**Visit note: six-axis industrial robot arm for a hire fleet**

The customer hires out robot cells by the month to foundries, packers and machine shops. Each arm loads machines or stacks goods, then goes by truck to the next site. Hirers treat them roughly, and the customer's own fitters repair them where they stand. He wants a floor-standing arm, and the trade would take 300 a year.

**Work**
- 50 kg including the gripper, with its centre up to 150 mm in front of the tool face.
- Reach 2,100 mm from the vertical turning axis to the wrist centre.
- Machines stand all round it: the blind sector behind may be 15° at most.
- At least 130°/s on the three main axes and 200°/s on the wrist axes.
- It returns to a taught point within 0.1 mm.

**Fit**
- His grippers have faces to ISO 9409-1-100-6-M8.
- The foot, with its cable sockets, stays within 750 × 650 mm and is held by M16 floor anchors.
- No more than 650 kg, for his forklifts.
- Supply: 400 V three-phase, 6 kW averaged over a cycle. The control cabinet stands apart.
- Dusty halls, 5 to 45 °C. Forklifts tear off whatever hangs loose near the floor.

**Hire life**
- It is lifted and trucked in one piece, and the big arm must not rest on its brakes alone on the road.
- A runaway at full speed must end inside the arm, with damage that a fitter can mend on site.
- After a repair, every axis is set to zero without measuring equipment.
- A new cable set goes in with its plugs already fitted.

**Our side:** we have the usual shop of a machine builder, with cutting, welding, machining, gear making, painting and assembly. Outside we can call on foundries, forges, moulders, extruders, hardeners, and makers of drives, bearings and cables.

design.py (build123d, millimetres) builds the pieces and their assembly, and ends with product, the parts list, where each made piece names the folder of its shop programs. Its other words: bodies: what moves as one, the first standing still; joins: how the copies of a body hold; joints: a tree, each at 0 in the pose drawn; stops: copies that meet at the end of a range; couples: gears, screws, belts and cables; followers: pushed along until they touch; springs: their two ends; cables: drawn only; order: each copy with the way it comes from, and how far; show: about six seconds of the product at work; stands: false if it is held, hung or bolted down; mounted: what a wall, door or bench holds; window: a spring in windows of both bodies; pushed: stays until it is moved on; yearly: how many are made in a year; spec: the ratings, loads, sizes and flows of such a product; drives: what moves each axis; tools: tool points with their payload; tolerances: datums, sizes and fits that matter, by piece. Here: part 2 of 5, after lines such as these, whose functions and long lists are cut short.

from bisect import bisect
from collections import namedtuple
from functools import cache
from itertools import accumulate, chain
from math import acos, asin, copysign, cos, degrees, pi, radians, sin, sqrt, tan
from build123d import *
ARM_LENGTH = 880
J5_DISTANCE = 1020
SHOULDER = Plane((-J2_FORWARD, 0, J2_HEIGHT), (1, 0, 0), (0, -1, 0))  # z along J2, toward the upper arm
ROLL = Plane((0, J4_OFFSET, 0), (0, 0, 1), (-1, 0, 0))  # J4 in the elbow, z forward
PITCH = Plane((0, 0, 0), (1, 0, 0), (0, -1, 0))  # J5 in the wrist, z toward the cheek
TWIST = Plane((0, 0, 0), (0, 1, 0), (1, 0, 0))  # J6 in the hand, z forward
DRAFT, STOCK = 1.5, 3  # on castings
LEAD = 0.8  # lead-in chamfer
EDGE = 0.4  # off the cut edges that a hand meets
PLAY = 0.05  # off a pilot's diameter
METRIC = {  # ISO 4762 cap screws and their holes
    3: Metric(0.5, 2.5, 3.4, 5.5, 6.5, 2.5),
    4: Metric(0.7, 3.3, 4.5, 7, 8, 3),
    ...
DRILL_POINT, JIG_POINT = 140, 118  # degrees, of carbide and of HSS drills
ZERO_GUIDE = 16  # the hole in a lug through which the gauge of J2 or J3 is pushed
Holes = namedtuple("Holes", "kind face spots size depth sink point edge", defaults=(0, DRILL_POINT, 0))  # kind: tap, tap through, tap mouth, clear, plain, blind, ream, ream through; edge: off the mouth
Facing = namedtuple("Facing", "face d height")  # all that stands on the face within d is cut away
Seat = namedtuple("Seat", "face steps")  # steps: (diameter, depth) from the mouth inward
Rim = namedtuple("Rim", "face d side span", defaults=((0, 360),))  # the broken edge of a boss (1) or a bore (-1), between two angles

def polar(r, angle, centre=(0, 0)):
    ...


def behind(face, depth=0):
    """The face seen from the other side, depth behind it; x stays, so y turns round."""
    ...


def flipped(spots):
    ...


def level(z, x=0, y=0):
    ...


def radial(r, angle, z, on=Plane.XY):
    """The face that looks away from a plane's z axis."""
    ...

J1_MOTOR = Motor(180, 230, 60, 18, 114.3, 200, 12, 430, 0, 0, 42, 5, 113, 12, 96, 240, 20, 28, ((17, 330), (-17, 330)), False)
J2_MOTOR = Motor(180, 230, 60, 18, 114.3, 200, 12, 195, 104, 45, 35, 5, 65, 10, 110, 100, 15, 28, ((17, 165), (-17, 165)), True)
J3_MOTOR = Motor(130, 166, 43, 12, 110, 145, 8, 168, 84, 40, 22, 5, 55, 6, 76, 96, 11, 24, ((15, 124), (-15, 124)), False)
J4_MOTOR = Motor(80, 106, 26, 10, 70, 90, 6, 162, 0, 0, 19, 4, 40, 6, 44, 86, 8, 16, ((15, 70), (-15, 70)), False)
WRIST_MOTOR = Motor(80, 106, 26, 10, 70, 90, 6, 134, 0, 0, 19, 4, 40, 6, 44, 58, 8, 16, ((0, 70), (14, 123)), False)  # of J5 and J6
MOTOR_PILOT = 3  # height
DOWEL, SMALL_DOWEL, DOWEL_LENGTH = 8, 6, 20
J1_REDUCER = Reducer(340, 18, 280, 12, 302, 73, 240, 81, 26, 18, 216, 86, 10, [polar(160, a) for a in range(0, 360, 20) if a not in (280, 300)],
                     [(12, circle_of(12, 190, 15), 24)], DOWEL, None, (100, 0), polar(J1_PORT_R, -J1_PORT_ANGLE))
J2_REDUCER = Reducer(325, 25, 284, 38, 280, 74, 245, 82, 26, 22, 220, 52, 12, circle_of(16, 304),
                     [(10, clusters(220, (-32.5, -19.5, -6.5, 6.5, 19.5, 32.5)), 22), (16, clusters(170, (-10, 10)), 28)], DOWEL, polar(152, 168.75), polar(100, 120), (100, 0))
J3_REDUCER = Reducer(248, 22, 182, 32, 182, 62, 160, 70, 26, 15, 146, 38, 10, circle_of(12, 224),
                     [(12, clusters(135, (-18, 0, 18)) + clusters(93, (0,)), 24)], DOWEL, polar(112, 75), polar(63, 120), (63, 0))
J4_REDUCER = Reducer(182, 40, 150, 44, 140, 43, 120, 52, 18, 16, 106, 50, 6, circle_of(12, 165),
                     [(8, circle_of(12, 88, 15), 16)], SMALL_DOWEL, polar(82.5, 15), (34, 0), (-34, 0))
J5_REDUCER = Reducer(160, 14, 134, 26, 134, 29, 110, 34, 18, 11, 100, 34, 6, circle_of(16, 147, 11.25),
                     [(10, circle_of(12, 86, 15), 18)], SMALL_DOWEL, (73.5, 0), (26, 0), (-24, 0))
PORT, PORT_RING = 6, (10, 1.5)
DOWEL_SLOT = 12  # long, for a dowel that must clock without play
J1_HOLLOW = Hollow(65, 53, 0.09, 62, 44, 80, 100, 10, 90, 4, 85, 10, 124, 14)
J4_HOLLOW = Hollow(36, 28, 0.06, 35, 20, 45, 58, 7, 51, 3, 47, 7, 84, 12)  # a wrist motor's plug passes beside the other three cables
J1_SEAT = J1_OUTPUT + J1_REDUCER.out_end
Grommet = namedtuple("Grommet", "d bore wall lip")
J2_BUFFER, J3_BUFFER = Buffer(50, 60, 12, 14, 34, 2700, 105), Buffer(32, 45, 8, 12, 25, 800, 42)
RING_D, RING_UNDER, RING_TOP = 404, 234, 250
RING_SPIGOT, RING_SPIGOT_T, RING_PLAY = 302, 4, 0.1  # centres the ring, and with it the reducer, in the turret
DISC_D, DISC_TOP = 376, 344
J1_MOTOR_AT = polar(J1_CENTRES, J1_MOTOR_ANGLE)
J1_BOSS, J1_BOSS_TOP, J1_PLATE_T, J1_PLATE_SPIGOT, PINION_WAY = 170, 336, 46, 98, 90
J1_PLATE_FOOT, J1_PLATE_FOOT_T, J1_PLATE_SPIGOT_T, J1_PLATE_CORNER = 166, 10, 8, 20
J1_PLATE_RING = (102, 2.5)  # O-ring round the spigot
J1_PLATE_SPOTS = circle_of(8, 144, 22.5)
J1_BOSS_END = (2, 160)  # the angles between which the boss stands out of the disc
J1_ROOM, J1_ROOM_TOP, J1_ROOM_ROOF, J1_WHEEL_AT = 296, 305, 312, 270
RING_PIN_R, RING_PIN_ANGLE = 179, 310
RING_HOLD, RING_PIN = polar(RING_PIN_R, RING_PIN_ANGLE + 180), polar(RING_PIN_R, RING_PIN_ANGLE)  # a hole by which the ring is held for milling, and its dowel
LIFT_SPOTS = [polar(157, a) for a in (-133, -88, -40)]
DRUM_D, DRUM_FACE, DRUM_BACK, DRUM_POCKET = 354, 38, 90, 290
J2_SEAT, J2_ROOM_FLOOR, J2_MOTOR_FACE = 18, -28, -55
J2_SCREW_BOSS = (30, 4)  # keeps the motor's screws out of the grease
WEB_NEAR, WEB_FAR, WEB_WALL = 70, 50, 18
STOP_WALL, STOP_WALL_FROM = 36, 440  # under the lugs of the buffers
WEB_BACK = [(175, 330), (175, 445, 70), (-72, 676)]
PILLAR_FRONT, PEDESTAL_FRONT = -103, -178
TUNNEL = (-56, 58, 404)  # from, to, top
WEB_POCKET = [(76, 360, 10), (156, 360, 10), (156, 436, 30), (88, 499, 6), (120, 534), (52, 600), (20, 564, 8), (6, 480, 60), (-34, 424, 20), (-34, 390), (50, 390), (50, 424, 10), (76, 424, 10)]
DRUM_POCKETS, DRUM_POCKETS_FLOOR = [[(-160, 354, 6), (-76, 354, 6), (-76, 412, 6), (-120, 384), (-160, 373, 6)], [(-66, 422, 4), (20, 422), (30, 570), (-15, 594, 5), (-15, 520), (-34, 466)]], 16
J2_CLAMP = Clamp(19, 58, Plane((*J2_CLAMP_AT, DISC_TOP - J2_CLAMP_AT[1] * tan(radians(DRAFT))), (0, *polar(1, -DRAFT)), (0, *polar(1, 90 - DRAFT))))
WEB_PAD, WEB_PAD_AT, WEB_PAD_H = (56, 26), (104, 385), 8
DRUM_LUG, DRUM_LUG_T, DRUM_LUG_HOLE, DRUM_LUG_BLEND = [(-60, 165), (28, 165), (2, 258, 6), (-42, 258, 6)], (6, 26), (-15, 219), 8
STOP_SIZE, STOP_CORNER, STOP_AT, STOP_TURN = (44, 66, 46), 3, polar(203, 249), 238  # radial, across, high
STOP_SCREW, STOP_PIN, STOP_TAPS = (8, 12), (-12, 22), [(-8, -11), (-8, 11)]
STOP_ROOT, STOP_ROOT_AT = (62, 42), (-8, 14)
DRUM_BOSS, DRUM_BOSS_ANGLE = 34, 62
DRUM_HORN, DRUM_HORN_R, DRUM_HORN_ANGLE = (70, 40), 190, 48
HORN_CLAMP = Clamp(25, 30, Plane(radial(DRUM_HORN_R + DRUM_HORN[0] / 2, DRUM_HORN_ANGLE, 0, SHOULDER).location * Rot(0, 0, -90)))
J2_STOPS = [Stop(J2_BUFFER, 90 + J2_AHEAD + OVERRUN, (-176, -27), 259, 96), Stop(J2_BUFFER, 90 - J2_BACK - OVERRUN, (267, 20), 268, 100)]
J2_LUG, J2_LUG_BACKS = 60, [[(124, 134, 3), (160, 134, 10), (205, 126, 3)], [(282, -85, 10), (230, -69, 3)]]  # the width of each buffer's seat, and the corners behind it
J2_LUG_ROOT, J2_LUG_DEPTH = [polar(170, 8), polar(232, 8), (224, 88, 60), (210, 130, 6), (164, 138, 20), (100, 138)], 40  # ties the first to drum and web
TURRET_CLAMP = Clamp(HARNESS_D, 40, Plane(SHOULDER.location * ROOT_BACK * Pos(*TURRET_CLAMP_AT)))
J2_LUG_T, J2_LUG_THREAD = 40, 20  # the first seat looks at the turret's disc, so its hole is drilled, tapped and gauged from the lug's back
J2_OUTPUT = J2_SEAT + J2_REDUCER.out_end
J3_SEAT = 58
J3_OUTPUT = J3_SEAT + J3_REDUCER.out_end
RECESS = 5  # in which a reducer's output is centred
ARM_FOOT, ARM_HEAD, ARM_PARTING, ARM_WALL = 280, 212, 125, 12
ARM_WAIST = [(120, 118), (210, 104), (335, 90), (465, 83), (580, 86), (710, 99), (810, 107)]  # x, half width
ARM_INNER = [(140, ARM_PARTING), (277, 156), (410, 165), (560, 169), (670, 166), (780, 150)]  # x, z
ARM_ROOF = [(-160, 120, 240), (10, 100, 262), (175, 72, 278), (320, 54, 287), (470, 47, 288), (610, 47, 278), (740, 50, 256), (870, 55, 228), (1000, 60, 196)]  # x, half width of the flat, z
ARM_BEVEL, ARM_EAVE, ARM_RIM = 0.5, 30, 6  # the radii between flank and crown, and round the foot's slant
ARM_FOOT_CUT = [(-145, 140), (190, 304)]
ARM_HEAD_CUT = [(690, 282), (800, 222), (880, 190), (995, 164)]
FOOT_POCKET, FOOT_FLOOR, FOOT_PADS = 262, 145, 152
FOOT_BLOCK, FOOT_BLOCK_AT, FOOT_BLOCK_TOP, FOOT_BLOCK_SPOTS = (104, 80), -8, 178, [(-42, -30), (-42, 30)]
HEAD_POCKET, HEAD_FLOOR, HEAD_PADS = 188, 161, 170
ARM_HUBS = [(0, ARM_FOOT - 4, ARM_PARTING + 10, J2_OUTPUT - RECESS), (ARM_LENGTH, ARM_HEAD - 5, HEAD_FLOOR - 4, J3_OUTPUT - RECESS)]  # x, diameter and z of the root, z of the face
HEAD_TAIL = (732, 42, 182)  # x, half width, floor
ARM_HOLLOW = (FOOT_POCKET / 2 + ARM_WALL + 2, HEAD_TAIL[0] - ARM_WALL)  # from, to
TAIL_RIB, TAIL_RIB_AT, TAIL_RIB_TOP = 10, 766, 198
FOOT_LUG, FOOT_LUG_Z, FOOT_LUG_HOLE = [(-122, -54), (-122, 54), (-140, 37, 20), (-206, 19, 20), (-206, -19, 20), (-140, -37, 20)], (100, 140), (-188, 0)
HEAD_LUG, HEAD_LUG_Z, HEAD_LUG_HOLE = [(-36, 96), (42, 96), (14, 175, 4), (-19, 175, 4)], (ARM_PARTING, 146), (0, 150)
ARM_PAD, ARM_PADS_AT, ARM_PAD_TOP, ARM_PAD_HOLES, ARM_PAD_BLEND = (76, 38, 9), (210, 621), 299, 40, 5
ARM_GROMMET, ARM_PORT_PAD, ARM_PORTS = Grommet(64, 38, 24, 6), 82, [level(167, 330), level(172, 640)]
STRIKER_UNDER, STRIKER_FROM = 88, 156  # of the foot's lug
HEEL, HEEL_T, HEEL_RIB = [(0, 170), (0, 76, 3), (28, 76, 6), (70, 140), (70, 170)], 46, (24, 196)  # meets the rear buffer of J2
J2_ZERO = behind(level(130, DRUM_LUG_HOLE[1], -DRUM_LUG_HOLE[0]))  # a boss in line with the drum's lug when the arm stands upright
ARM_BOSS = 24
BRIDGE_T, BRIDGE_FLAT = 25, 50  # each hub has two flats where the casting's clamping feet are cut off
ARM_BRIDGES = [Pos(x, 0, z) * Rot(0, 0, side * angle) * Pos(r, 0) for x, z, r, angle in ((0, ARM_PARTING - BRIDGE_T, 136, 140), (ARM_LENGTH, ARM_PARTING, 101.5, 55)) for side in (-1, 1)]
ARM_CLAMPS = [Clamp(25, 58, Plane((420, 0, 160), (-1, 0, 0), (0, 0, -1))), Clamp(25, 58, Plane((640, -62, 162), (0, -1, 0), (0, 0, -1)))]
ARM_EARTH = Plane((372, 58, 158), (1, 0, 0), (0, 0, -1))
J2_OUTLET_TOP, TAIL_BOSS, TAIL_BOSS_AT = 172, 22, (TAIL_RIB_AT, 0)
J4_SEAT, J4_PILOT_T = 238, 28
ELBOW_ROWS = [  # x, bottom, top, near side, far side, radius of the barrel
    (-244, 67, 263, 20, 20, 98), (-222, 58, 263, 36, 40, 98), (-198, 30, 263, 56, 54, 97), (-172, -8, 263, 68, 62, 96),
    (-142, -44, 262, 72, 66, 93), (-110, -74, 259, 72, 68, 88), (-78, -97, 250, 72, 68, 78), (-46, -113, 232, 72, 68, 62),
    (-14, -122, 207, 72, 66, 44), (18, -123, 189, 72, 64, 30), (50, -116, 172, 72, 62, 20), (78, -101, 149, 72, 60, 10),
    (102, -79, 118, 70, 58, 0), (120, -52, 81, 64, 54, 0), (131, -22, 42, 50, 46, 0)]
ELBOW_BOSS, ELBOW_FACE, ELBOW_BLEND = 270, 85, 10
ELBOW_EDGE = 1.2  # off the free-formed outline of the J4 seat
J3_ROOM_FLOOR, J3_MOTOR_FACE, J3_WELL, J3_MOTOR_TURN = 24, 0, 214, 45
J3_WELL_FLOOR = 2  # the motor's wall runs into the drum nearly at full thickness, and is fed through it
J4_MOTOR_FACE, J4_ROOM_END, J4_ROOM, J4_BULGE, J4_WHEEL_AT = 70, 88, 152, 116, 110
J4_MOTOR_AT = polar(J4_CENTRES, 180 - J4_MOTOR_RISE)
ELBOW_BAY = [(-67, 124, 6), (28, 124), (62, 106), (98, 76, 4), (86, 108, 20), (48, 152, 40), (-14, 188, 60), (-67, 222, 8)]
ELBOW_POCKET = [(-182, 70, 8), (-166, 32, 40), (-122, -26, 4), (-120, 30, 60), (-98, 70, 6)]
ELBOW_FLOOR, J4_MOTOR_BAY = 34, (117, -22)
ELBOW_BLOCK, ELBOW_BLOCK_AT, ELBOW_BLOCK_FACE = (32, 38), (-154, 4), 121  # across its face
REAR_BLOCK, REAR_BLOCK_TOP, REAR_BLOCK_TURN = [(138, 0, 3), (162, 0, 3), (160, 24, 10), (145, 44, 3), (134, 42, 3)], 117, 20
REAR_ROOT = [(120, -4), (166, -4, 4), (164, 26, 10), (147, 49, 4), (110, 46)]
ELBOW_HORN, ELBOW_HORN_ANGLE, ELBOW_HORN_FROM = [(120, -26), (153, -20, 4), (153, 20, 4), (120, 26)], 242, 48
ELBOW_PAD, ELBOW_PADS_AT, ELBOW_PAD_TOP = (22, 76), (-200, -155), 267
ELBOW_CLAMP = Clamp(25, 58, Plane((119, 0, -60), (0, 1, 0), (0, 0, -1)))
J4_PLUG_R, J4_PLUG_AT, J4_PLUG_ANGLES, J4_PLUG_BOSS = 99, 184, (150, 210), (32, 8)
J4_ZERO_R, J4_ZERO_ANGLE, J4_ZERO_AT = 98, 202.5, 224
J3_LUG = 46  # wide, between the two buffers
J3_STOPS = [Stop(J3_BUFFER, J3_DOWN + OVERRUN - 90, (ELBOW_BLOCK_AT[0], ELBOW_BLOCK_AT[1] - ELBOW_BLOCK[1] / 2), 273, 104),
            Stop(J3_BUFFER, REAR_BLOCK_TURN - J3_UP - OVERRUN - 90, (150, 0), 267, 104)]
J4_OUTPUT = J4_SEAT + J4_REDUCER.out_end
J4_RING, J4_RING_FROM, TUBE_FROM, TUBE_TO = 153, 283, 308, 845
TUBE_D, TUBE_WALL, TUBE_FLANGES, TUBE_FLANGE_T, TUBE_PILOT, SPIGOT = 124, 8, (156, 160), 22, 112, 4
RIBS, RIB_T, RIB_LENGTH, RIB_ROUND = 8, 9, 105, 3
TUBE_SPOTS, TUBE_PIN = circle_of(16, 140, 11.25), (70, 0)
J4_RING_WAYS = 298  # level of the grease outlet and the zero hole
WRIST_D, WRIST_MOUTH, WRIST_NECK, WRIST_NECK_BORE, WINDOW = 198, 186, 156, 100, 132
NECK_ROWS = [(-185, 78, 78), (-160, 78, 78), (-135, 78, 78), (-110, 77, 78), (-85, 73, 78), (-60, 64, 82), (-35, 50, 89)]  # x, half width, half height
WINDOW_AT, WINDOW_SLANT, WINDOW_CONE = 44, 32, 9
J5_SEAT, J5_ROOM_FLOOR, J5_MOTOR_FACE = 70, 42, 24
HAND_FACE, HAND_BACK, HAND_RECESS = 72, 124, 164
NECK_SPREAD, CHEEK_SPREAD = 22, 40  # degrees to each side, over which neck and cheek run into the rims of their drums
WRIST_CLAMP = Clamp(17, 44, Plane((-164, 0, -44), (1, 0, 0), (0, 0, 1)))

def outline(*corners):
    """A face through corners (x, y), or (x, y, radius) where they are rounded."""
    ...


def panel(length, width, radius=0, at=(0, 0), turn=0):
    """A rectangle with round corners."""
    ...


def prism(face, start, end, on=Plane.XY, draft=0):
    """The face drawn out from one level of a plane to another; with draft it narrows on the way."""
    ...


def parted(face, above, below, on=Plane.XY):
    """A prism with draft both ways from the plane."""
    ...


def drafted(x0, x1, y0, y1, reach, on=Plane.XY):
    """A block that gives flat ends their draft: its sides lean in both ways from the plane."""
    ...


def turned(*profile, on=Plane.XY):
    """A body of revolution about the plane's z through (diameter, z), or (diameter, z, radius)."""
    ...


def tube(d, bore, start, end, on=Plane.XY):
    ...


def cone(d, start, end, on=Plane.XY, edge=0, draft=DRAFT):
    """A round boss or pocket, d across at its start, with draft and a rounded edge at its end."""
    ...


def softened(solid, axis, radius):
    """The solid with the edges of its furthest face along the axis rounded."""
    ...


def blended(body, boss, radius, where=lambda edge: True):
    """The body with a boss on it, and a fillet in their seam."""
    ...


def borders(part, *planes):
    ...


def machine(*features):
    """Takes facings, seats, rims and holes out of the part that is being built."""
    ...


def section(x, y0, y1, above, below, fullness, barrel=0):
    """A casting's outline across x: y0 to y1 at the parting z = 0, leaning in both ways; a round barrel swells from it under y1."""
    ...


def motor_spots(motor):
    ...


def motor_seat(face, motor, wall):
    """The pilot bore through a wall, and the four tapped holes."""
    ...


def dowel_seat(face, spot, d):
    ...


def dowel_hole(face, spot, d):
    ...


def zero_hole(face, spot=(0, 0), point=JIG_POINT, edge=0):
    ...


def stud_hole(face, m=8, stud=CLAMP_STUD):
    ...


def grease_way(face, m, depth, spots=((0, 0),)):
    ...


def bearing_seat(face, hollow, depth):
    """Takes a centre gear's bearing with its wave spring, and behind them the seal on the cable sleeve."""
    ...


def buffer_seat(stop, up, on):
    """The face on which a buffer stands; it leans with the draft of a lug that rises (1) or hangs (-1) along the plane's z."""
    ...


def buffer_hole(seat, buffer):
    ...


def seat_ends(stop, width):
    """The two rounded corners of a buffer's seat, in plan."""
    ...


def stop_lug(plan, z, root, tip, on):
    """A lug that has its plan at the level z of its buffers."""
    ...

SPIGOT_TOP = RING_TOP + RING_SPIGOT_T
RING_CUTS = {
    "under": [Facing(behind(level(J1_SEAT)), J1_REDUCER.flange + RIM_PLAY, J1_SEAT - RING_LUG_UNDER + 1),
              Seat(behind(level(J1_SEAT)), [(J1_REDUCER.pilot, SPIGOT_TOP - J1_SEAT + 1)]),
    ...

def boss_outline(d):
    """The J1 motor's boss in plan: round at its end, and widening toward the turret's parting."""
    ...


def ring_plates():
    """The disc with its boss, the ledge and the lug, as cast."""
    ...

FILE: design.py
def make_j1_ring():
    with BuildPart() as ring:
        for plate in ring_plates():
            with BuildPart() as faced:
                add(plate)
                split(bisect_by=level(RING_TOP), keep=Keep.BOTTOM)
                chamfer(borders(faced.part, level(RING_TOP)), EDGE)
        spigot = RING_SPIGOT - RING_PLAY
        add(turned((0, J1_SEAT), (spigot, J1_SEAT), (spigot, SPIGOT_TOP - LEAD), (spigot - 2 * LEAD, SPIGOT_TOP), (0, SPIGOT_TOP)))
        machine(*RING_CUTS["under"], *RING_CUTS["top"])
    return ring.part


STOP = SHOULDER.location * Pos(*STOP_AT, DRUM_FACE) * Rot(0, 0, STOP_TURN)
STOP_CUTS = {"top": [Holes("clear", level(STOP_SIZE[2]), [STOP_SCREW], 12, STOP_SIZE[2] + 1, 14)],
             "under": [Holes("ream", behind(Plane.XY), flipped([STOP_PIN]), DOWEL, DOWEL_LENGTH / 2 + 1)],
             "front": [Holes("tap", Plane((0, -STOP_SIZE[1] / 2, STOP_SIZE[2] / 2), (1, 0, 0), (0, -1, 0)), STOP_TAPS, 6, 12)]}


def make_stop_block():
    """Takes the transport lock of the upper arm."""
    with BuildPart() as block:
        add(prism(panel(*STOP_SIZE[:2], STOP_CORNER), 0, STOP_SIZE[2]))
        machine(*chain(*STOP_CUTS.values()))
    return block.part


TURRET_UNDER = behind(level(RING_TOP))
J1_BOSS_FACE = level(J1_BOSS_TOP, *J1_MOTOR_AT)
J2_MOTOR_SEAT = behind(SHOULDER.offset(J2_MOTOR_FACE))
J2_PLUGS = [(0, 122), (0, -122)]
J1_PLUGS = [(-60, 105), (-95, 95)]
WEB_PAD_SPOTS = [(WEB_PAD_AT[0], WEB_PAD_AT[1] + z) for z in (-15, 15)]
J2_BUFFERS = [buffer_seat(stop, 1, SHOULDER) for stop in J2_STOPS]
J2_BUFFER_HOLES = [Holes("blind", behind(J2_BUFFERS[0], J2_LUG_T), [(0, 0)], METRIC[J2_BUFFER.screw].clear, J2_LUG_T - J2_LUG_THREAD, point=JIG_POINT, edge=EDGE),
                   Holes("tap through", behind(J2_BUFFERS[0], J2_LUG_THREAD), [(0, 0)], J2_BUFFER.screw, J2_LUG_THREAD + 1), buffer_hole(J2_BUFFERS[1], J2_BUFFER)]
TURRET_CUTS = {
    "under": [Facing(behind(level(J1_ROOM_TOP)), J1_HOLLOW.bearing + 34, STOCK + 1),
              bearing_seat(behind(level(J1_ROOM_TOP)), J1_HOLLOW, DISC_TOP + 2 - J1_ROOM_TOP),
              Holes("tap", TURRET_UNDER, J1_REDUCER.spots, 10, 27),
              Seat(TURRET_UNDER, [(RING_SPIGOT, RING_SPIGOT_T + 1)])],
    "top": [Facing(J1_BOSS_FACE, J1_BOSS + 6, 10),
            Seat(J1_BOSS_FACE, [(J1_PLATE_RING[0] + 2 * J1_PLATE_RING[1], 0.8 * J1_PLATE_RING[1]), (J1_PLATE_SPIGOT, J1_BOSS_TOP - J1_ROOM_ROOF)]),
            Holes("tap", J1_BOSS_FACE, J1_PLATE_SPOTS, 8, 15)],
    "near": [Facing(SHOULDER.offset(DRUM_FACE), DRUM_D - 1, STOCK + 1),
             Seat(SHOULDER.offset(DRUM_FACE), [(J2_REDUCER.flange + 4, DRUM_FACE - J2_SEAT), (J2_REDUCER.pilot, DRUM_FACE - J2_ROOM_FLOOR - 6)]),
             Holes("tap", SHOULDER.offset(J2_SEAT), J2_REDUCER.spots, 12, 26),
             dowel_seat(SHOULDER.offset(J2_SEAT), J2_REDUCER.pin, DOWEL),
             Facing(Plane(STOP), 100, STOCK + 1), Holes("tap", Plane(STOP), [STOP_SCREW], 12, 22), dowel_seat(Plane(STOP), STOP_PIN, DOWEL),
             Holes("ream through", SHOULDER.offset(DRUM_LUG_T[0]), [DRUM_LUG_HOLE], ZERO_GUIDE, sum(DRUM_LUG_T) + 1, edge=EDGE),  # guides the zero pin of J2
             Holes("tap through", Plane.XZ.offset(WEB_NEAR + WEB_PAD_H), WEB_PAD_SPOTS, 6, WEB_PAD_H + WEB_WALL + 1, edge=EDGE)],
    "rims": [Rim(J1_BOSS_FACE, J1_BOSS, 1, J1_BOSS_END)],
    "far": [Facing(J2_MOTOR_SEAT, 266, STOCK + 1), *motor_seat(J2_MOTOR_SEAT, J2_MOTOR, J2_ROOM_FLOOR - J2_MOTOR_FACE)[:1],
            Holes("tap", J2_MOTOR_SEAT, motor_spots(J2_MOTOR), 12, 20),
            grease_way(J2_MOTOR_SEAT, 10, J2_ROOM_FLOOR - J2_MOTOR_FACE + 1, J2_PLUGS)],
    "jig": [Holes("tap", level(DISC_TOP - 3), LIFT_SPOTS, 16, 26),
            grease_way(level(DISC_TOP - 3), 10, DISC_TOP - J1_ROOM_ROOF, J1_PLUGS),
            *[stud_hole(clamp.face) for clamp in (TURRET_CLAMP, HORN_CLAMP, J2_CLAMP)], *J2_BUFFER_HOLES,
            Holes("tap", radial(191, DRUM_BOSS_ANGLE + 8, 0, SHOULDER), [(0, 0)], 8, 12, edge=EDGE)],
}


@cache
def turret_skin():
    under, roof, sole = RING_TOP - 1.2, tan(radians(DRAFT)), 4.7
    side = Plane.XZ
    end_view = Plane((0, 0, 0), (0, 1, 0), (1, 0, 0))
    with BuildPart() as disc:
        add(turned((0, under - 7), (DISC_D, under - 7), (DISC_D, DISC_TOP + 1), (0, DISC_TOP + 1)))
        add(prism(boss_outline(J1_BOSS), under - 7, DISC_TOP + 1))
        add(prism(outline((-260, under), (0, under - sole), (260, under), (260, DISC_TOP - 260 * roof), (0, DISC_TOP), (-260, DISC_TOP - 260 * roof)), -200, 200, end_view), mode=Mode.INTERSECT)
        fillet([edge for edge in disc.edges().filter_by(GeomType.ELLIPSE) if edge.center().Z > RING_TOP and edge.center().Y < 0], 4)
    with BuildPart() as proud:  # the web stands further out than the drum's face, clear of the reducer
        add(prism(outline((PILLAR_FRONT, DISC_TOP - 14), *WEB_BACK, (PILLAR_FRONT, 600)), 0, WEB_NEAR, side, DRAFT))
        add(parted(outline(*J2_LUG_ROOT), WEB_NEAR - 2, J2_LUG_DEPTH, SHOULDER))
        add(cone(DRUM_D + 16, WEB_NEAR + 1, DRUM_FACE - 3, SHOULDER), mode=Mode.SUBTRACT)
    with BuildPart() as skin:
        add(disc.part)
        drum = turned((0, DRUM_FACE + STOCK), (DRUM_D - 2, DRUM_FACE + STOCK, 5), (DRUM_D, 0), (DRUM_D - 4, -DRUM_BACK, 14), (0, -DRUM_BACK), on=SHOULDER)
        add(blended(drum, parted(outline(*DRUM_LUG), *DRUM_LUG_T, SHOULDER), DRUM_LUG_BLEND))
        add(prism(outline((PILLAR_FRONT, DISC_TOP - 14), *WEB_BACK, (PILLAR_FRONT, 600)), 0, -WEB_FAR, side, DRAFT))
        add(proud.part)
        add(parted(outline((PEDESTAL_FRONT, DISC_TOP - 14), (-80, DISC_TOP - 14), (-80, 420), (PEDESTAL_FRONT - 40, 400), (PEDESTAL_FRONT, 356)), DRUM_FACE - 4, WEB_FAR - 2, side))
        add(softened(prism(panel(*WEB_PAD, WEB_PAD[1], WEB_PAD_AT, 90), WEB_NEAR - 1, WEB_NEAR + WEB_PAD_H, side, 5), -Axis.Y, 2))  # for a cable clamp
        for stop, back in zip(J2_STOPS, J2_LUG_BACKS):
            add(stop_lug(outline(*seat_ends(stop, J2_LUG), *back), stop.z, 0, stop.z + J2_BUFFER.d / 2, SHOULDER))
        add(parted(panel(*STOP_ROOT, 5, STOP_ROOT_AT), DRUM_FACE + STOCK - 1, 6, Plane(STOP).offset(-DRUM_FACE)))
        add(parted(panel(*DRUM_HORN, 8, polar(DRUM_HORN_R, DRUM_HORN_ANGLE), DRUM_HORN_ANGLE), 20, 20, SHOULDER))
        add(parted(panel(30, DRUM_BOSS, 5, polar(176, DRUM_BOSS_ANGLE + 8), DRUM_BOSS_ANGLE + 8), 16, 16, SHOULDER))
        tunnel = outline((TUNNEL[0], DISC_TOP + 1, 3), (TUNNEL[1], DISC_TOP + 1, 3), (TUNNEL[1], TUNNEL[2], 22), (TUNNEL[0], TUNNEL[2], 22))
        for end in (WEB_NEAR + 1, -WEB_FAR - 1):  # the harness comes up here
            add(prism(tunnel, 0, end, side, -DRAFT), mode=Mode.SUBTRACT)
        add(turned((0, J2_MOTOR_FACE - STOCK), (262, J2_MOTOR_FACE - STOCK),
                   (268, J2_MOTOR_FACE + 1), (DRUM_POCKET, J2_MOTOR_FACE + 1, 6), (DRUM_POCKET + 10, -DRUM_BACK - 1), (0, -DRUM_BACK - 1), on=SHOULDER), mode=Mode.SUBTRACT)
    return skin.solid()


@cache
def turret_room():
    """What the cores leave: the grease rooms of J1 and J2, and the pockets behind the web."""
    under, out = RING_TOP - STOCK - 7, DRUM_BACK + 20
    with BuildPart() as room:
        add(turned((0, DRUM_FACE + 30), (J2_REDUCER.flange - 4, DRUM_FACE + 30), (J2_REDUCER.flange - 2, J2_SEAT + STOCK), (J2_REDUCER.pilot - 5, J2_SEAT + STOCK),
                   (J2_REDUCER.pilot - 5, J2_ROOM_FLOOR, 4), (J2_MOTOR.pilot - 5, J2_ROOM_FLOOR), (J2_MOTOR.pilot - 8, -DRUM_BACK), (0, -DRUM_BACK), on=SHOULDER))
        for spot in motor_spots(J2_MOTOR):
            add(SHOULDER * cone(J2_SCREW_BOSS[0], J2_ROOM_FLOOR - 1, J2_ROOM_FLOOR + J2_SCREW_BOSS[1], level(0, *spot), draft=15), mode=Mode.SUBTRACT)
        with BuildPart():
            add(parted(outline(*WEB_POCKET), WEB_NEAR - WEB_WALL, out, Plane.XZ))
            add(prism(panel(400, 400, at=(0, STOP_WALL_FROM + 200)), WEB_NEAR - STOP_WALL, WEB_NEAR, Plane.XZ, -30), mode=Mode.SUBTRACT)
        for pocket in DRUM_POCKETS:
            add(parted(outline(*pocket), DRUM_POCKETS_FLOOR, out - 2, Plane.XZ))
        add(turned((0, under), (J1_ROOM + 2, under), (J1_ROOM - 2, J1_ROOM_ROOF, 8), (J1_HOLLOW.bearing + 36, J1_ROOM_ROOF, 4), (J1_HOLLOW.bearing + 30, J1_ROOM_TOP - STOCK),
                   (J1_HOLLOW.sleeve - 3, J1_ROOM_TOP - STOCK), (J1_HOLLOW.sleeve - 5, J1_ROOM_TOP + 24), (0, J1_ROOM_TOP + 24)))
        add(cone(PINION_WAY + 16, under, J1_ROOM_ROOF + 2, level(0, *J1_MOTOR_AT), 4))
    return room.part


def make_turret():
    with BuildPart() as turret:
        add(turret_skin())
        add(turret_room(), mode=Mode.SUBTRACT)
        machine(Facing(TURRET_UNDER, 560, 12))
        machine(*chain(*TURRET_CUTS.values()))
        with BuildSketch(level(RING_TOP, *RING_PIN)):  # slot for the ring's dowel
            SlotOverall(DOWEL_SLOT, DOWEL, rotation=RING_PIN_ANGLE)
        extrude(amount=DOWEL_LENGTH / 2 + 1, mode=Mode.SUBTRACT)
    return turret.part


J1_PLATE_CUTS = [Seat(level(J1_PLATE_T), [(J1_MOTOR.pilot, MOTOR_PILOT + 2), (PINION_WAY, J1_PLATE_T + J1_PLATE_SPIGOT_T + 1)]),
                 Holes("clear", level(J1_PLATE_T), J1_PLATE_SPOTS, 8, J1_PLATE_T + 1, 9),
                 Holes("tap", level(J1_PLATE_T), motor_spots(J1_MOTOR), 12, 24)]


def make_j1_motor_plate():
    spigot = J1_PLATE_SPIGOT - PLAY
    with BuildPart() as plate:
        add(prism(panel(J1_MOTOR.frame, J1_MOTOR.frame, J1_PLATE_CORNER), J1_PLATE_FOOT_T, J1_PLATE_T))
        add(turned((0, J1_PLATE_FOOT_T), (J1_PLATE_FOOT, J1_PLATE_FOOT_T), (J1_PLATE_FOOT, 0), (spigot, 0), (spigot, LEAD - J1_PLATE_SPIGOT_T), (spigot - 2 * LEAD, -J1_PLATE_SPIGOT_T), (0, -J1_PLATE_SPIGOT_T)))
        machine(*J1_PLATE_CUTS)
    return plate.part


# ================================================================ upper arm
ARM_HEAD_AT = level(0, ARM_LENGTH)
ARM_PAD_SPOTS = [(x, side * ARM_PAD_HOLES / 2) for x in ARM_PADS_AT for side in (-1, 1)]
J3_BUFFERS = [buffer_seat(stop, -1, ARM_HEAD_AT) for stop in J3_STOPS]
ARM_OUTLETS = [level(J2_OUTLET_TOP, *J2_REDUCER.port), level(HEAD_PADS, ARM_LENGTH + J3_REDUCER.port[0])]

ARM_CUTS = {
    "inner": [Facing(behind(level(J2_OUTPUT - RECESS)), ARM_FOOT, STOCK + 1),
              Seat(behind(level(J2_OUTPUT - RECESS)), [(J2_REDUCER.out, RECESS)]),
              dowel_seat(behind(level(J2_OUTPUT)), *flipped([J2_REDUCER.out_pin]), DOWEL), zero_hole(J2_ZERO),
              Facing(behind(ARM_HEAD_AT.offset(J3_OUTPUT - RECESS)), ARM_HEAD, STOCK + 1),
              Seat(behind(ARM_HEAD_AT.offset(J3_OUTPUT - RECESS)), [(J3_REDUCER.out, RECESS)]),
              dowel_seat(behind(ARM_HEAD_AT.offset(J3_OUTPUT)), *flipped([J3_REDUCER.out_pin]), DOWEL)],
    "outer": [*[Holes("clear", level(FOOT_PADS), spots, m, FOOT_PADS - J2_OUTPUT + 1, m + 1, edge=EDGE) for m, spots, _ in J2_REDUCER.taps],
              Holes("clear", ARM_HEAD_AT.offset(HEAD_PADS), J3_REDUCER.taps[0][1], 12, HEAD_PADS - J3_OUTPUT + 1, 13, edge=EDGE),
              Holes("tap through", level(FOOT_LUG_Z[1]), [FOOT_LUG_HOLE], 20, FOOT_LUG_Z[1] - STRIKER_UNDER + 1, edge=EDGE),
              Holes("ream through", ARM_HEAD_AT.offset(HEAD_LUG_Z[1]), [HEAD_LUG_HOLE], ZERO_GUIDE, HEAD_LUG_Z[1] - HEAD_LUG_Z[0] + 1, edge=EDGE),  # guides the zero pin of J3
              Holes("tap", level(ARM_PAD_TOP), ARM_PAD_SPOTS, 6, 12, edge=EDGE)],
    "jig": [*[grease_way(face, 10, face.origin.Z - z + 1) for face, z in zip(ARM_OUTLETS, (J2_OUTPUT, J3_OUTPUT))],
            *[stud_hole(clamp.face) for clamp in ARM_CLAMPS], *[buffer_hole(seat, J3_BUFFER) for seat in J3_BUFFERS],
            Holes("tap", ARM_EARTH, [(0, 0)], 4, 7.5), Holes("tap", level(TAIL_RIB_TOP + 1), [TAIL_BOSS_AT], 6, 10, edge=EDGE), Holes("tap", level(FOOT_BLOCK_TOP), FOOT_BLOCK_SPOTS, 5, 10, edge=EDGE)],
    "rims": [Rim(behind(level(face, x)), d - 2 * (root - face) * tan(radians(DRAFT)), 1) for x, d, root, face in ARM_HUBS],
}


def arm_plan(inset):
    """The upper arm seen from its side: two round ends and a waist."""
    foot, head, flare = ARM_FOOT / 2 - inset, ARM_HEAD / 2 - inset, 14
    with BuildSketch() as sketch:
        with BuildLine():
            low = CenterArc((0, 0), foot, 90 - flare, 180 + 2 * flare)
            high = CenterArc((ARM_LENGTH, 0), head, -86, 172)
            for side, start, end in ((1, low @ 0, high @ 1), (-1, low @ 1, high @ 0)):
                Spline(start, *[(x, side * (half - inset)) for x, half in ARM_WAIST], end,
                       tangents=(polar(1, -side * flare), polar(1, -side * 4)))
        make_face()
    return sketch.face()


def arm_body(inset):
    """Drafted flanks, a bevelled crown and a hollow inner face; with an inset, the room inside them."""
    top, reach = 300, 180
    with BuildPart() as roof:
        sections = []
        for x, flat, z in ARM_ROOF:
            z, flat = z - inset, flat - inset / 3
            eave = z - (reach - flat) * ARM_BEVEL
            sections.append(Plane.YZ.offset(x) * outline((-reach, 60), (reach, 60), (reach, eave), (flat, z, 24), (-flat, z, 24), (-reach, eave)))
        loft(sections)
    with BuildSketch() as elevation:
        with BuildLine():
            inner = Spline(*[(x, z + inset) for x, z in ARM_INNER], tangents=((1, 0), (1, 0)))
            Polyline(inner @ 1, (1010, (inner @ 1).Y), (1010, top), (-170, top), (-170, (inner @ 0).Y), inner @ 0)
        make_face()
    with BuildPart() as body:
        loft([level(ARM_PARTING - 5) * arm_plan(inset), level(top + 5) * arm_plan(inset + (top + 10 - ARM_PARTING) * tan(radians(DRAFT - 0.3)))], ruled=True)
        add(roof.part, mode=Mode.INTERSECT)
        extrude(Plane.XZ * elevation.face(), 200, both=True, mode=Mode.INTERSECT)
        fillet(body.edges().filter_by(lambda edge: 0.9 < edge.length / ARM_LENGTH < 1.1), ARM_EAVE - inset)
    return body.solid()


@cache
def arm_skin():
    with BuildSketch() as slants:
        Polygon(*ARM_FOOT_CUT, (ARM_FOOT_CUT[0][0], ARM_FOOT_CUT[1][1]), align=None)
        with BuildLine():
            sweep_off = Spline(*ARM_HEAD_CUT)
            Polyline(sweep_off @ 1, (ARM_HEAD_CUT[-1][0], 310), (ARM_HEAD_CUT[0][0], 310), sweep_off @ 0)
        make_face()
    with BuildPart() as skin:
        add(arm_body(0))
        extrude([Plane.XZ * face for face in slants.faces()], 200, both=True, mode=Mode.SUBTRACT)
        fillet([edge for edge in skin.edges(Select.NEW) if edge.center().X < ARM_LENGTH / 2], ARM_RIM)
        for x in ARM_PADS_AT:  # for cable clamps
            add(prism(panel(*ARM_PAD, (x, 0), 90), ARM_PAD_TOP - 32, ARM_PAD_TOP + STOCK, draft=3))
            fillet(skin.edges(Select.NEW), ARM_PAD_BLEND)
        for x, d, root, face in ARM_HUBS:
            add(cone(d, root, face - STOCK, level(0, x)))
        add(parted(outline(*FOOT_LUG), FOOT_LUG_Z[1] - ARM_PARTING, ARM_PARTING - STRIKER_UNDER, level(ARM_PARTING)) - tube(2 * STRIKER_FROM, 0, STRIKER_UNDER, FOOT_LUG_Z[0]))
        x, y = J2_STOPS[1].spot
        with BuildPart():
            add(prism(outline(*HEEL), -HEEL_T, HEEL_T, Plane((x, y, 0), (0, 1, 0), (1, 0, 0))))
            add(prism(panel(HEEL_T + 4, 200, 4, (x, y + 99)), HEEL[0][1], HEEL[1][1], draft=DRAFT), mode=Mode.INTERSECT)
        between = outline(*[end for stop in J3_STOPS for end in seat_ends(stop, J3_LUG)])
        add(stop_lug(between, J3_STOPS[0].z, HEEL[0][1], STRIKER_UNDER, ARM_HEAD_AT))
        for face in (*(clamp.face for clamp in ARM_CLAMPS), ARM_EARTH):
            add(cone(ARM_BOSS, -ARM_WALL, 0, face, draft=8))
        add(cone(ARM_BOSS, -2 * ARM_WALL, 0, J2_ZERO, draft=5))
        add(prism(outline(*HEAD_LUG), *HEAD_LUG_Z, ARM_HEAD_AT, DRAFT))
        for port in ARM_PORTS:  # flat seats for the grommets
            add(cone(ARM_PORT_PAD, 4, -ARM_GROMMET.wall / 2, port, draft=8))
        add(cone(130, J2_OUTPUT - RECESS - STOCK - 1, ARM_PARTING - 2, edge=10, draft=8), mode=Mode.SUBTRACT)
        add(cone(64, J3_OUTPUT - RECESS - STOCK - 1, HEAD_FLOOR - 14, ARM_HEAD_AT, 8, 8), mode=Mode.SUBTRACT)
    return skin.solid()


def post_pad(post, inner, outer, spread, tip):
    """The raised seat of the screws in one of a carrier's posts."""
    return outline((*polar(outer, post - spread), 9), (*polar(outer + 3, post - spread / 3), 30), (*polar(outer + 3, post + spread / 3), 30),
                   (*polar(outer, post + spread), 9), (*polar((inner + outer) / 2, post + spread), 6), (*polar(inner, post + tip), 4), (*polar(inner, post - tip), 4), (*polar((inner + outer) / 2, post - spread), 6))


@cache
def arm_pockets():
    """The two screw pockets, which run on past the skin."""
    top = ARM_PAD_TOP + 21
    tail, half, floor = HEAD_TAIL
    with BuildPart() as pockets:
        add(turned((0, FOOT_FLOOR), (FOOT_POCKET, FOOT_FLOOR, 4), (FOOT_POCKET - 7, top), (0, top)))
        add(turned((0, HEAD_FLOOR), (HEAD_POCKET, HEAD_FLOOR, 4), (HEAD_POCKET - 7, top), (0, top), on=ARM_HEAD_AT))
        add(prism(outline((tail, -half, 34), (ARM_LENGTH - 30, -HEAD_POCKET / 2 + 7), (ARM_LENGTH - 30, HEAD_POCKET / 2 - 7), (tail, half, 34)), floor, top, draft=DRAFT))
        for post in (60, 180, 300):
            add(prism(post_pad(post, 72, 122, 40, 20), FOOT_FLOOR - 1, FOOT_PADS, draft=8), mode=Mode.SUBTRACT)
            add(prism(post_pad(post, 33, 82, 31, 16), HEAD_FLOOR - 1, HEAD_PADS, ARM_HEAD_AT, 8), mode=Mode.SUBTRACT)
        for rib in (panel(TAIL_RIB, 200, at=(TAIL_RIB_AT, 0)), *(panel(74, TAIL_RIB, at=(TAIL_RIB_AT + 5, side * 36), turn=side * 12) for side in (-1, 1))):
            add(prism(rib, HEAD_FLOOR - 1, TAIL_RIB_TOP - 2 * (rib.center().Y != 0), draft=DRAFT), mode=Mode.SUBTRACT)
        for outlet, floor in zip(ARM_OUTLETS, (FOOT_FLOOR, HEAD_FLOOR)):
            add(cone(ARM_BOSS + 4, floor - 1 - outlet.origin.Z, 0, outlet, draft=5), mode=Mode.SUBTRACT)
        add(cone(TAIL_BOSS, HEAD_FLOOR - 1, TAIL_RIB_TOP + 1, level(0, *TAIL_BOSS_AT)), mode=Mode.SUBTRACT)
        add(softened(prism(panel(*FOOT_BLOCK, 6, (FOOT_BLOCK_AT, 0)), FOOT_FLOOR - 1, FOOT_BLOCK_TOP, draft=4), Axis.Z, 3), mode=Mode.SUBTRACT)
        add(prism(panel(110, 12, at=(FOOT_POCKET / 2 - 40, 0)), FOOT_FLOOR - 1, FOOT_BLOCK_TOP - 8, draft=4), mode=Mode.SUBTRACT)  # rib
    return pockets.solids()


@cache
def arm_room():
    """The hollow between the pockets, open to both, with two ports for the harness in the inner face."""
    start, end = ARM_HOLLOW
    with BuildPart() as room:
        add(arm_body(ARM_WALL))
        add(prism(panel(end - start, 300, at=((start + end) / 2, 0)), 100, 300), mode=Mode.INTERSECT)
        add(prism(panel(HEEL_RIB[0], 300, at=(J2_STOPS[1].spot[0], 0)), 100, HEEL_RIB[1]), mode=Mode.SUBTRACT)
        add(prism(panel(110, 64, 20, (0, 212)), start - 40, start + 10, Plane.YZ))
        add(prism(panel(72, 44, 16, (0, 208)), end - 10, end + 32, Plane.YZ))
        for port in ARM_PORTS:
            add(cone(ARM_PORT_PAD, -4, ARM_GROMMET.wall / 2, port, draft=8), mode=Mode.SUBTRACT)
            add(tube(ARM_GROMMET.d, 0, -ARM_GROMMET.wall, ARM_GROMMET.wall, port))
    return room.solid()


def make_upper_arm():
    with BuildPart() as arm:
        add(arm_skin())
        add(arm_pockets(), mode=Mode.SUBTRACT)
        add(arm_room(), mode=Mode.SUBTRACT)
        add(prism(panel(2 * ARM_LENGTH, ARM_FOOT), ARM_PAD_TOP, ARM_PAD_TOP + STOCK + 1), mode=Mode.SUBTRACT)
        add([place * prism(panel(BRIDGE_FLAT, 20, 10, (10, 0), 90), -10, BRIDGE_T + 0.5) for place in ARM_BRIDGES], mode=Mode.SUBTRACT)
        machine(*chain(*ARM_CUTS.values()))
        chamfer(borders(arm.part, level(ARM_PAD_TOP)), EDGE)
    return arm.part


# ================================================================ elbow
J3_MOTOR_SEAT = behind(level(J3_MOTOR_FACE).rotated((0, 0, J3_MOTOR_TURN)))
J4_PINION_AXIS = Plane(ROLL.location * Pos(*J4_MOTOR_AT))
J4_MOTOR_SEAT = behind(J4_PINION_AXIS.offset(J4_MOTOR_FACE))
J3_PLUGS = [(0, 78), (0, -78)]
J4_PLUGS = [radial(J4_PLUG_R, angle, J4_PLUG_AT, ROLL).location for angle in J4_PLUG_ANGLES]
ELBOW_CUTS = {
    "near": [Facing(level(ELBOW_FACE), ELBOW_BOSS + 2, STOCK + 1),
             Seat(level(ELBOW_FACE), [(J3_REDUCER.flange + 3, ELBOW_FACE - J3_SEAT), (J3_REDUCER.pilot, ELBOW_FACE - J3_SEAT + J3_REDUCER.pilot_t + 1)]),
             Holes("tap", level(J3_SEAT), J3_REDUCER.spots, 10, 21),
             dowel_seat(level(J3_SEAT), J3_REDUCER.pin, DOWEL),
             zero_hole(level(ELBOW_BLOCK_FACE), (-HEAD_LUG_HOLE[1], 0), DRILL_POINT, EDGE)],
    "far": [Facing(J3_MOTOR_SEAT, 184, STOCK + 1), *motor_seat(J3_MOTOR_SEAT, J3_MOTOR, J3_ROOM_FLOOR - J3_MOTOR_FACE),
            grease_way(J3_MOTOR_SEAT, 10, J3_ROOM_FLOOR - J3_MOTOR_FACE + 1, J3_PLUGS)],
    "front": [Facing(ROLL.offset(J4_SEAT), 210, 8),
              Seat(ROLL.offset(J4_SEAT), [(J4_REDUCER.pilot, J4_PILOT_T)]),
              Facing(ROLL.offset(J4_ROOM_END), J4_HOLLOW.bearing + 18, STOCK + 1),
              bearing_seat(ROLL.offset(J4_ROOM_END), J4_HOLLOW, 26),
              Holes("tap", ROLL.offset(J4_SEAT), J4_REDUCER.spots, 6, 14),
              dowel_seat(ROLL.offset(J4_SEAT), J4_REDUCER.pin, SMALL_DOWEL)],
    "rear": [Facing(J4_MOTOR_SEAT, J4_MOTOR.corner + 4, 8), *motor_seat(J4_MOTOR_SEAT, J4_MOTOR, J4_ROOM_END - J4_MOTOR_FACE + 2)],
    "jig": [*[grease_way(Plane(place), 10, J4_PLUG_R - J4_ROOM / 2) for place in J4_PLUGS], stud_hole(ELBOW_CLAMP.face),
            zero_hole(radial(J4_ZERO_R, J4_ZERO_ANGLE, J4_ZERO_AT, ROLL))],
}


@cache
def elbow_skin():
    with BuildPart() as skin:
        loft([section(x, bottom, top, near, far, 2 + min((x + J4_SEAT + 6) / 100, 1.2), barrel) for x, bottom, top, near, far, barrel in ELBOW_ROWS])
        add(drafted(-J4_SEAT - STOCK - 2, 300, -300, 300, 200), mode=Mode.INTERSECT)
        add(turned((0, 0), (ELBOW_BOSS + 5, 0), (ELBOW_BOSS, ELBOW_FACE + STOCK, 7), (0, ELBOW_FACE + STOCK)))
        fillet([edge for edge in skin.edges(Select.NEW) if edge.center().Z > 2 * ELBOW_BLEND], ELBOW_BLEND)
        (_, y, z), half = J4_PINION_AXIS.origin, J4_BULGE / 2
        bulge = outline((y - half - 12, -20), (y + half + 3, -20), (y + half - 2, z - half, 50), (y - half + 2, z - half, 50))
        with BuildPart(mode=Mode.ADD):  # holds the J4 pinion
            add(prism(bulge, -160, -J4_MOTOR_FACE + 8, Plane.YZ))
            add(prism(outline((-160, 0), (-50, 0), (-50, -170), (-134, -170)), -300, 0, Plane.XZ), mode=Mode.INTERSECT)
        add(softened(prism(panel(*ELBOW_BLOCK, 4, ELBOW_BLOCK_AT), ELBOW_BLOCK_FACE, 10, draft=-1), Axis.Z, 2))  # takes the zero pin, and meets the lower buffer
        add(prism(panel(30, ELBOW_BLOCK[1] - 1, at=(-ELBOW_BOSS / 2, ELBOW_BLOCK_AT[1])), ELBOW_FACE - 1, 30, draft=-1))
        add(prism(Rot(0, 0, ELBOW_HORN_ANGLE) * outline(*ELBOW_HORN), ELBOW_HORN_FROM, ELBOW_FACE - 1, draft=DRAFT))
        rear = Plane.XY.rotated((0, 0, REAR_BLOCK_TURN))
        add(softened(prism(outline(*REAR_BLOCK), REAR_BLOCK_TOP, ELBOW_FACE - 2, rear, -1), Axis.Z, 2))  # meets the upper buffer
        add(parted(outline(*REAR_ROOT), ELBOW_FACE - 1, 12, rear))
        add(cone(24, ELBOW_CLAMP.face.origin.Z + 4, 0, ELBOW_CLAMP.face))  # for the cable clamp
        add([cone(J4_PLUG_BOSS[0], -J4_PLUG_BOSS[1], 0, Plane(place), draft=35) for place in J4_PLUGS])
        for x in ELBOW_PADS_AT:  # for a valve or a wire feeder
            add(parted(panel(ELBOW_PAD[0], 40, 4, (x, ELBOW_PAD_TOP - 20)), ELBOW_PAD[1] / 2, ELBOW_PAD[1] / 2))
        add(turned((0, ELBOW_FACE + STOCK + 1), (J3_REDUCER.flange - 2, ELBOW_FACE + STOCK + 1), (J3_REDUCER.flange - 4, J3_SEAT + STOCK), (J3_REDUCER.pilot - 4, J3_SEAT + STOCK),
                   (J3_REDUCER.pilot - 6, J3_ROOM_FLOOR, 3), (J3_MOTOR.pilot - 5, J3_ROOM_FLOOR), (J3_MOTOR.pilot - 7, J3_MOTOR_FACE - STOCK - 1), (0, J3_MOTOR_FACE - STOCK - 1)), mode=Mode.SUBTRACT)
        add(prism(panel(300, 200, 12, (-J4_MOTOR_FACE + 1 + 150, J4_MOTOR_BAY[0] + 100)), -175, J4_MOTOR_BAY[1], draft=DRAFT), mode=Mode.SUBTRACT)
    return skin.solid()


@cache
def elbow_room():
    """What the cores leave: the well of the J3 motor, the grease room of the J4 spur stage, the bay behind it and a pocket under it."""
    with BuildPart() as room:
        add(turned((0, J3_MOTOR_FACE - STOCK), (172, J3_MOTOR_FACE - STOCK), (182, J3_WELL_FLOOR, 3), (J3_WELL, J3_WELL_FLOOR, 4), (J3_WELL - 8, -102), (0, -102)))
        for pocket in (ELBOW_BAY, ELBOW_POCKET):
            add(parted(outline(*pocket), ELBOW_FLOOR, 100))
        add(turned((0, J4_SEAT + 7), (J4_REDUCER.pilot - 2 * STOCK, J4_SEAT + 7), (J4_REDUCER.pilot - 2 * STOCK, J4_SEAT - 20), (J4_ROOM + 10, J4_SEAT - 32), (J4_ROOM, J4_ROOM_END + 40), (J4_ROOM - 2, J4_ROOM_END, 4),
                   (J4_HOLLOW.bearing + 20, J4_ROOM_END), (J4_HOLLOW.bearing + 14, J4_ROOM_END + STOCK), (0, J4_ROOM_END + STOCK), on=ROLL))
        add(turned((0, J4_ROOM_END), (78, J4_ROOM_END, 3), (78, J4_ROOM_END + 38, 10), (0, J4_ROOM_END + 38), on=J4_PINION_AXIS))
    return room.part


def make_elbow():
    with BuildPart() as elbow:
        add(elbow_skin())
        add(elbow_room(), mode=Mode.SUBTRACT)
        machine(*chain(*ELBOW_CUTS.values()))
        chamfer(borders(elbow.part, ROLL.offset(J4_SEAT)), ELBOW_EDGE)
    return elbow.part


# ================================================================ forearm
J4_OUTLET = radial(J4_RING / 2, 180, J4_RING_WAYS)
J4_RING_CUTS = {
    "front": [Holes("clear", level(TUBE_FROM + SPIGOT), J4_REDUCER.taps[0][1], 8, TUBE_FROM + SPIGOT - J4_OUTPUT + 1),
              Holes("tap", level(TUBE_FROM), TUBE_SPOTS, 6, 15), dowel_seat(level(TUBE_FROM), TUBE_PIN, SMALL_DOWEL)],
    "rear": [dowel_seat(behind(level(J4_OUTPUT)), J4_REDUCER.out_pin, SMALL_DOWEL), Holes("plain", behind(level(J4_OUTPUT)), [J4_REDUCER.port], PORT, J4_RING_WAYS - J4_OUTPUT)],
    "rim": [grease_way(J4_OUTLET, 8, J4_RING / 2 + J4_REDUCER.port[0] + PORT / 2), zero_hole(radial(J4_RING / 2, J4_ZERO_ANGLE, J4_RING_WAYS))],
}
J4_RING_OUTSIDE = [(J4_RING - 2, J4_RING_FROM), (J4_RING, J4_RING_FROM + 1), (J4_RING, TUBE_FROM - 1), (J4_RING - 2, TUBE_FROM), (TUBE_PILOT - PLAY, TUBE_FROM),
                   (TUBE_PILOT - PLAY, TUBE_FROM + SPIGOT - LEAD), (TUBE_PILOT - PLAY - 2 * LEAD, TUBE_FROM + SPIGOT)]
J4_RING_INSIDE = [(J4_HOLLOW.sleeve - 1, TUBE_FROM + SPIGOT), (J4_HOLLOW.sleeve - 1, J4_OUTPUT + 0.4), (J4_HOLLOW.sleeve - 0.2, J4_OUTPUT), (J4_REDUCER.out, J4_OUTPUT), (J4_REDUCER.out, J4_RING_FROM + LEAD), (J4_REDUCER.out + 2 * LEAD, J4_RING_FROM)]


def make_j4_ring():
    with BuildPart() as ring:
        add(turned(*J4_RING_OUTSIDE, *J4_RING_INSIDE))
        machine(*chain(*J4_RING_CUTS.values()))
    return ring.part


TUBE_ENDS = {"rear": behind(level(TUBE_FROM)), "front": level(TUBE_TO)}
TUBE_CUTS = {end: [Facing(face, max(TUBE_FLANGES) + 6, 2 * STOCK), Seat(face, [(TUBE_PILOT, SPIGOT + 2)]), Holes("clear", face, TUBE_SPOTS, 6, TUBE_FLANGE_T + 0.5), dowel_hole(face, TUBE_PIN, SMALL_DOWEL)]
             for end, face in TUBE_ENDS.items()}


@cache
def tube_skin():
    (rear, front), inner = TUBE_FLANGES, (TUBE_FROM + TUBE_FLANGE_T, TUBE_TO - TUBE_FLANGE_T)
    with BuildPart() as skin:
        add(turned((0, TUBE_FROM - 2 * STOCK), (rear, TUBE_FROM - 2 * STOCK), (rear, inner[0], 1.5), (TUBE_D, inner[0], 2), (TUBE_D, inner[1], 2), (front, inner[1], 2), (front, TUBE_TO + 2 * STOCK), (0, TUBE_TO + 2 * STOCK)))
        add(drafted(-front, front, TUBE_FROM - STOCK - 1, TUBE_TO + STOCK + 1, front, Plane.XZ), mode=Mode.INTERSECT)
        for d, root, way in ((rear, inner[0], 1), (front, inner[1], -1)):
            rib = outline((TUBE_D / 2 - 3, root - way * 3), (d / 2 - 3, root - way * 3), (d / 2 - 3, root + way * 4), (TUBE_D / 2 - 1, root + way * RIB_LENGTH), (TUBE_D / 2 - 3, root + way * RIB_LENGTH))
            rib = prism(rib, -RIB_T / 2, RIB_T / 2, Plane.XZ)
            with PolarLocations(0, RIBS):
                add(rib.fillet(RIB_ROUND, [edge for edge in rib.edges() if edge.length > RIB_LENGTH / 2 and edge.center().X > TUBE_D / 2]))
    return skin.solid()


def tube_room():
    bore = TUBE_D - 2 * TUBE_WALL
    return turned((0, TUBE_FROM - 50), (bore - 2, TUBE_FROM - 48), (bore - 2, TUBE_FROM + 20), (bore, TUBE_FROM + 40), (bore, TUBE_TO - 40), (bore - 2, TUBE_TO - 20), (bore - 2, TUBE_TO + 48), (0, TUBE_TO + 50))


def make_forearm_tube():
    with BuildPart() as forearm:
        add(tube_skin())
        add(tube_room(), mode=Mode.SUBTRACT)
        machine(*chain(*TUBE_CUTS.values()))
        chamfer(borders(forearm.part, *TUBE_ENDS.values()), EDGE)
    return forearm.part


# ================================================================ wrist housing and hand
NECK_FACE = behind(TWIST, J5_DISTANCE - TUBE_TO)
J5_MOTOR_SEAT = behind(PITCH.offset(J5_MOTOR_FACE))
J5_PLUGS = [(0, 48), (0, -48)]
J5_ZERO_FROM_SEAM = 14
WRIST_GROMMET, WRIST_PORT_AT = Grommet(30, 18, 14, 3), -122
WRIST_PORT = PITCH.shift_origin((WRIST_PORT_AT, 0, 0)).offset((WRIST_NECK - WRIST_GROMMET.wall) / 2)
WRIST_CUTS = {
    "cheek": [Facing(PITCH.offset(J5_SEAT), WRIST_D + 6, 12),
              Seat(PITCH.offset(J5_SEAT), [(J5_REDUCER.pilot, J5_REDUCER.pilot_t + 1)]),
              Holes("tap", PITCH.offset(J5_SEAT), J5_REDUCER.spots, 6, 15), dowel_seat(PITCH.offset(J5_SEAT), J5_REDUCER.pin, SMALL_DOWEL)],
    "window": [Facing(J5_MOTOR_SEAT, WRIST_MOTOR.corner + 8, STOCK + 1), *motor_seat(J5_MOTOR_SEAT, WRIST_MOTOR, J5_ROOM_FLOOR - J5_MOTOR_FACE)[:1],
               Holes("tap", J5_MOTOR_SEAT, motor_spots(WRIST_MOTOR), 6, 11.5), grease_way(J5_MOTOR_SEAT, 8, J5_ROOM_FLOOR - J5_MOTOR_FACE + 1, J5_PLUGS)],
    "neck": [Holes("tap", NECK_FACE, TUBE_SPOTS, 6, 15), dowel_seat(NECK_FACE, TUBE_PIN, SMALL_DOWEL)],
    "under": [Holes("tap through", behind(WRIST_CLAMP.face, WRIST_NECK / 2 - WRIST_CLAMP.height), [(0, 0)], 8, WRIST_NECK / 2 - WRIST_CLAMP.height + 1),
              zero_hole(radial(WRIST_D / 2, -90, J5_SEAT - J5_ZERO_FROM_SEAM, PITCH))],
    "rims": [Rim(PITCH.offset(J5_SEAT), WRIST_D, 1, (NECK_SPREAD - 180, 180 - NECK_SPREAD))],
}


@cache
def wrist_skin():
    slanted = Plane((0, WINDOW_AT + 8, 0), (0, 0, 1), (sin(radians(WINDOW_SLANT)), cos(radians(WINDOW_SLANT)), 0))
    with BuildPart() as drum:
        add(turned((0, J5_SEAT + 2 * STOCK), (WRIST_D, J5_SEAT + 2 * STOCK), (WRIST_D, 0), (WRIST_MOUTH, -110), (0, -110), on=PITCH))
        add(turned((0, 0), (400, -200 * tan(radians(WINDOW_CONE))), (400, 150), (0, 150), on=slanted), mode=Mode.SUBTRACT)
        fillet(max(drum.edges(), key=lambda edge: edge.length), 5)
    with BuildPart() as skin:
        add(drum.part)
        loft([section(x, -width, width, height, height, 2) for x, width, height in NECK_ROWS])
        add(drafted(NECK_FACE.origin.X - SPIGOT - STOCK - 1, WRIST_D, -J5_SEAT - STOCK - 2, WRIST_D, WRIST_D), mode=Mode.INTERSECT)
    return skin.solid()


@cache
def wrist_room():
    with BuildPart() as room:
        add(turned((0, -120), (WINDOW, -120), (WINDOW, J5_MOTOR_FACE + 1, 4), (WRIST_MOTOR.corner + 10, J5_MOTOR_FACE + 1), (WRIST_MOTOR.corner + 4, J5_MOTOR_FACE - STOCK), (WRIST_MOTOR.pilot - 2 * STOCK, J5_MOTOR_FACE - STOCK),
                   (WRIST_MOTOR.pilot - 2 * STOCK, J5_ROOM_FLOOR), (J5_REDUCER.pilot - 2 * STOCK, J5_ROOM_FLOOR, 1.5), (J5_REDUCER.pilot - 2 * STOCK, J5_SEAT + STOCK + 4), (0, J5_SEAT + STOCK + 4), on=PITCH))
        add(turned((0, SPIGOT + 5), (WRIST_NECK_BORE, SPIGOT + 5), (WRIST_NECK_BORE, -22), (WRIST_NECK - 22, -34, 6), (WRIST_NECK - 22, -76, 10), (0, -76), on=NECK_FACE))
        add(prism(panel(80, 84, 20, (18, 0)), -105, -40, TWIST))
        add(tube(WRIST_GROMMET.d, 0, -WRIST_GROMMET.wall, WRIST_GROMMET.wall / 2 + 1, WRIST_PORT))
        add(cone(20, -8, 0, WRIST_CLAMP.face, draft=15), mode=Mode.SUBTRACT)
    return room.solid()


def make_wrist_housing():
    pilot = TUBE_PILOT - PLAY
    with BuildPart() as wrist:
        add(wrist_skin())
        add(wrist_room(), mode=Mode.SUBTRACT)
        add(turned((pilot, 0), (WRIST_NECK + 8, 0), (WRIST_NECK + 8, SPIGOT + 8), (0, SPIGOT + 8), (0, SPIGOT), (pilot - 2 * LEAD, SPIGOT), (pilot, SPIGOT - LEAD), on=NECK_FACE), mode=Mode.SUBTRACT)
        machine(*chain(*WRIST_CUTS.values()))
        chamfer(borders(wrist.part, NECK_FACE), EDGE)
    return wrist.part


HAND_INNER = behind(PITCH.offset(HAND_FACE))
J5_OUTLET = PITCH.offset(HAND_BACK).shift_origin(PITCH.from_local_coords((*J5_REDUCER.port, HAND_BACK)))
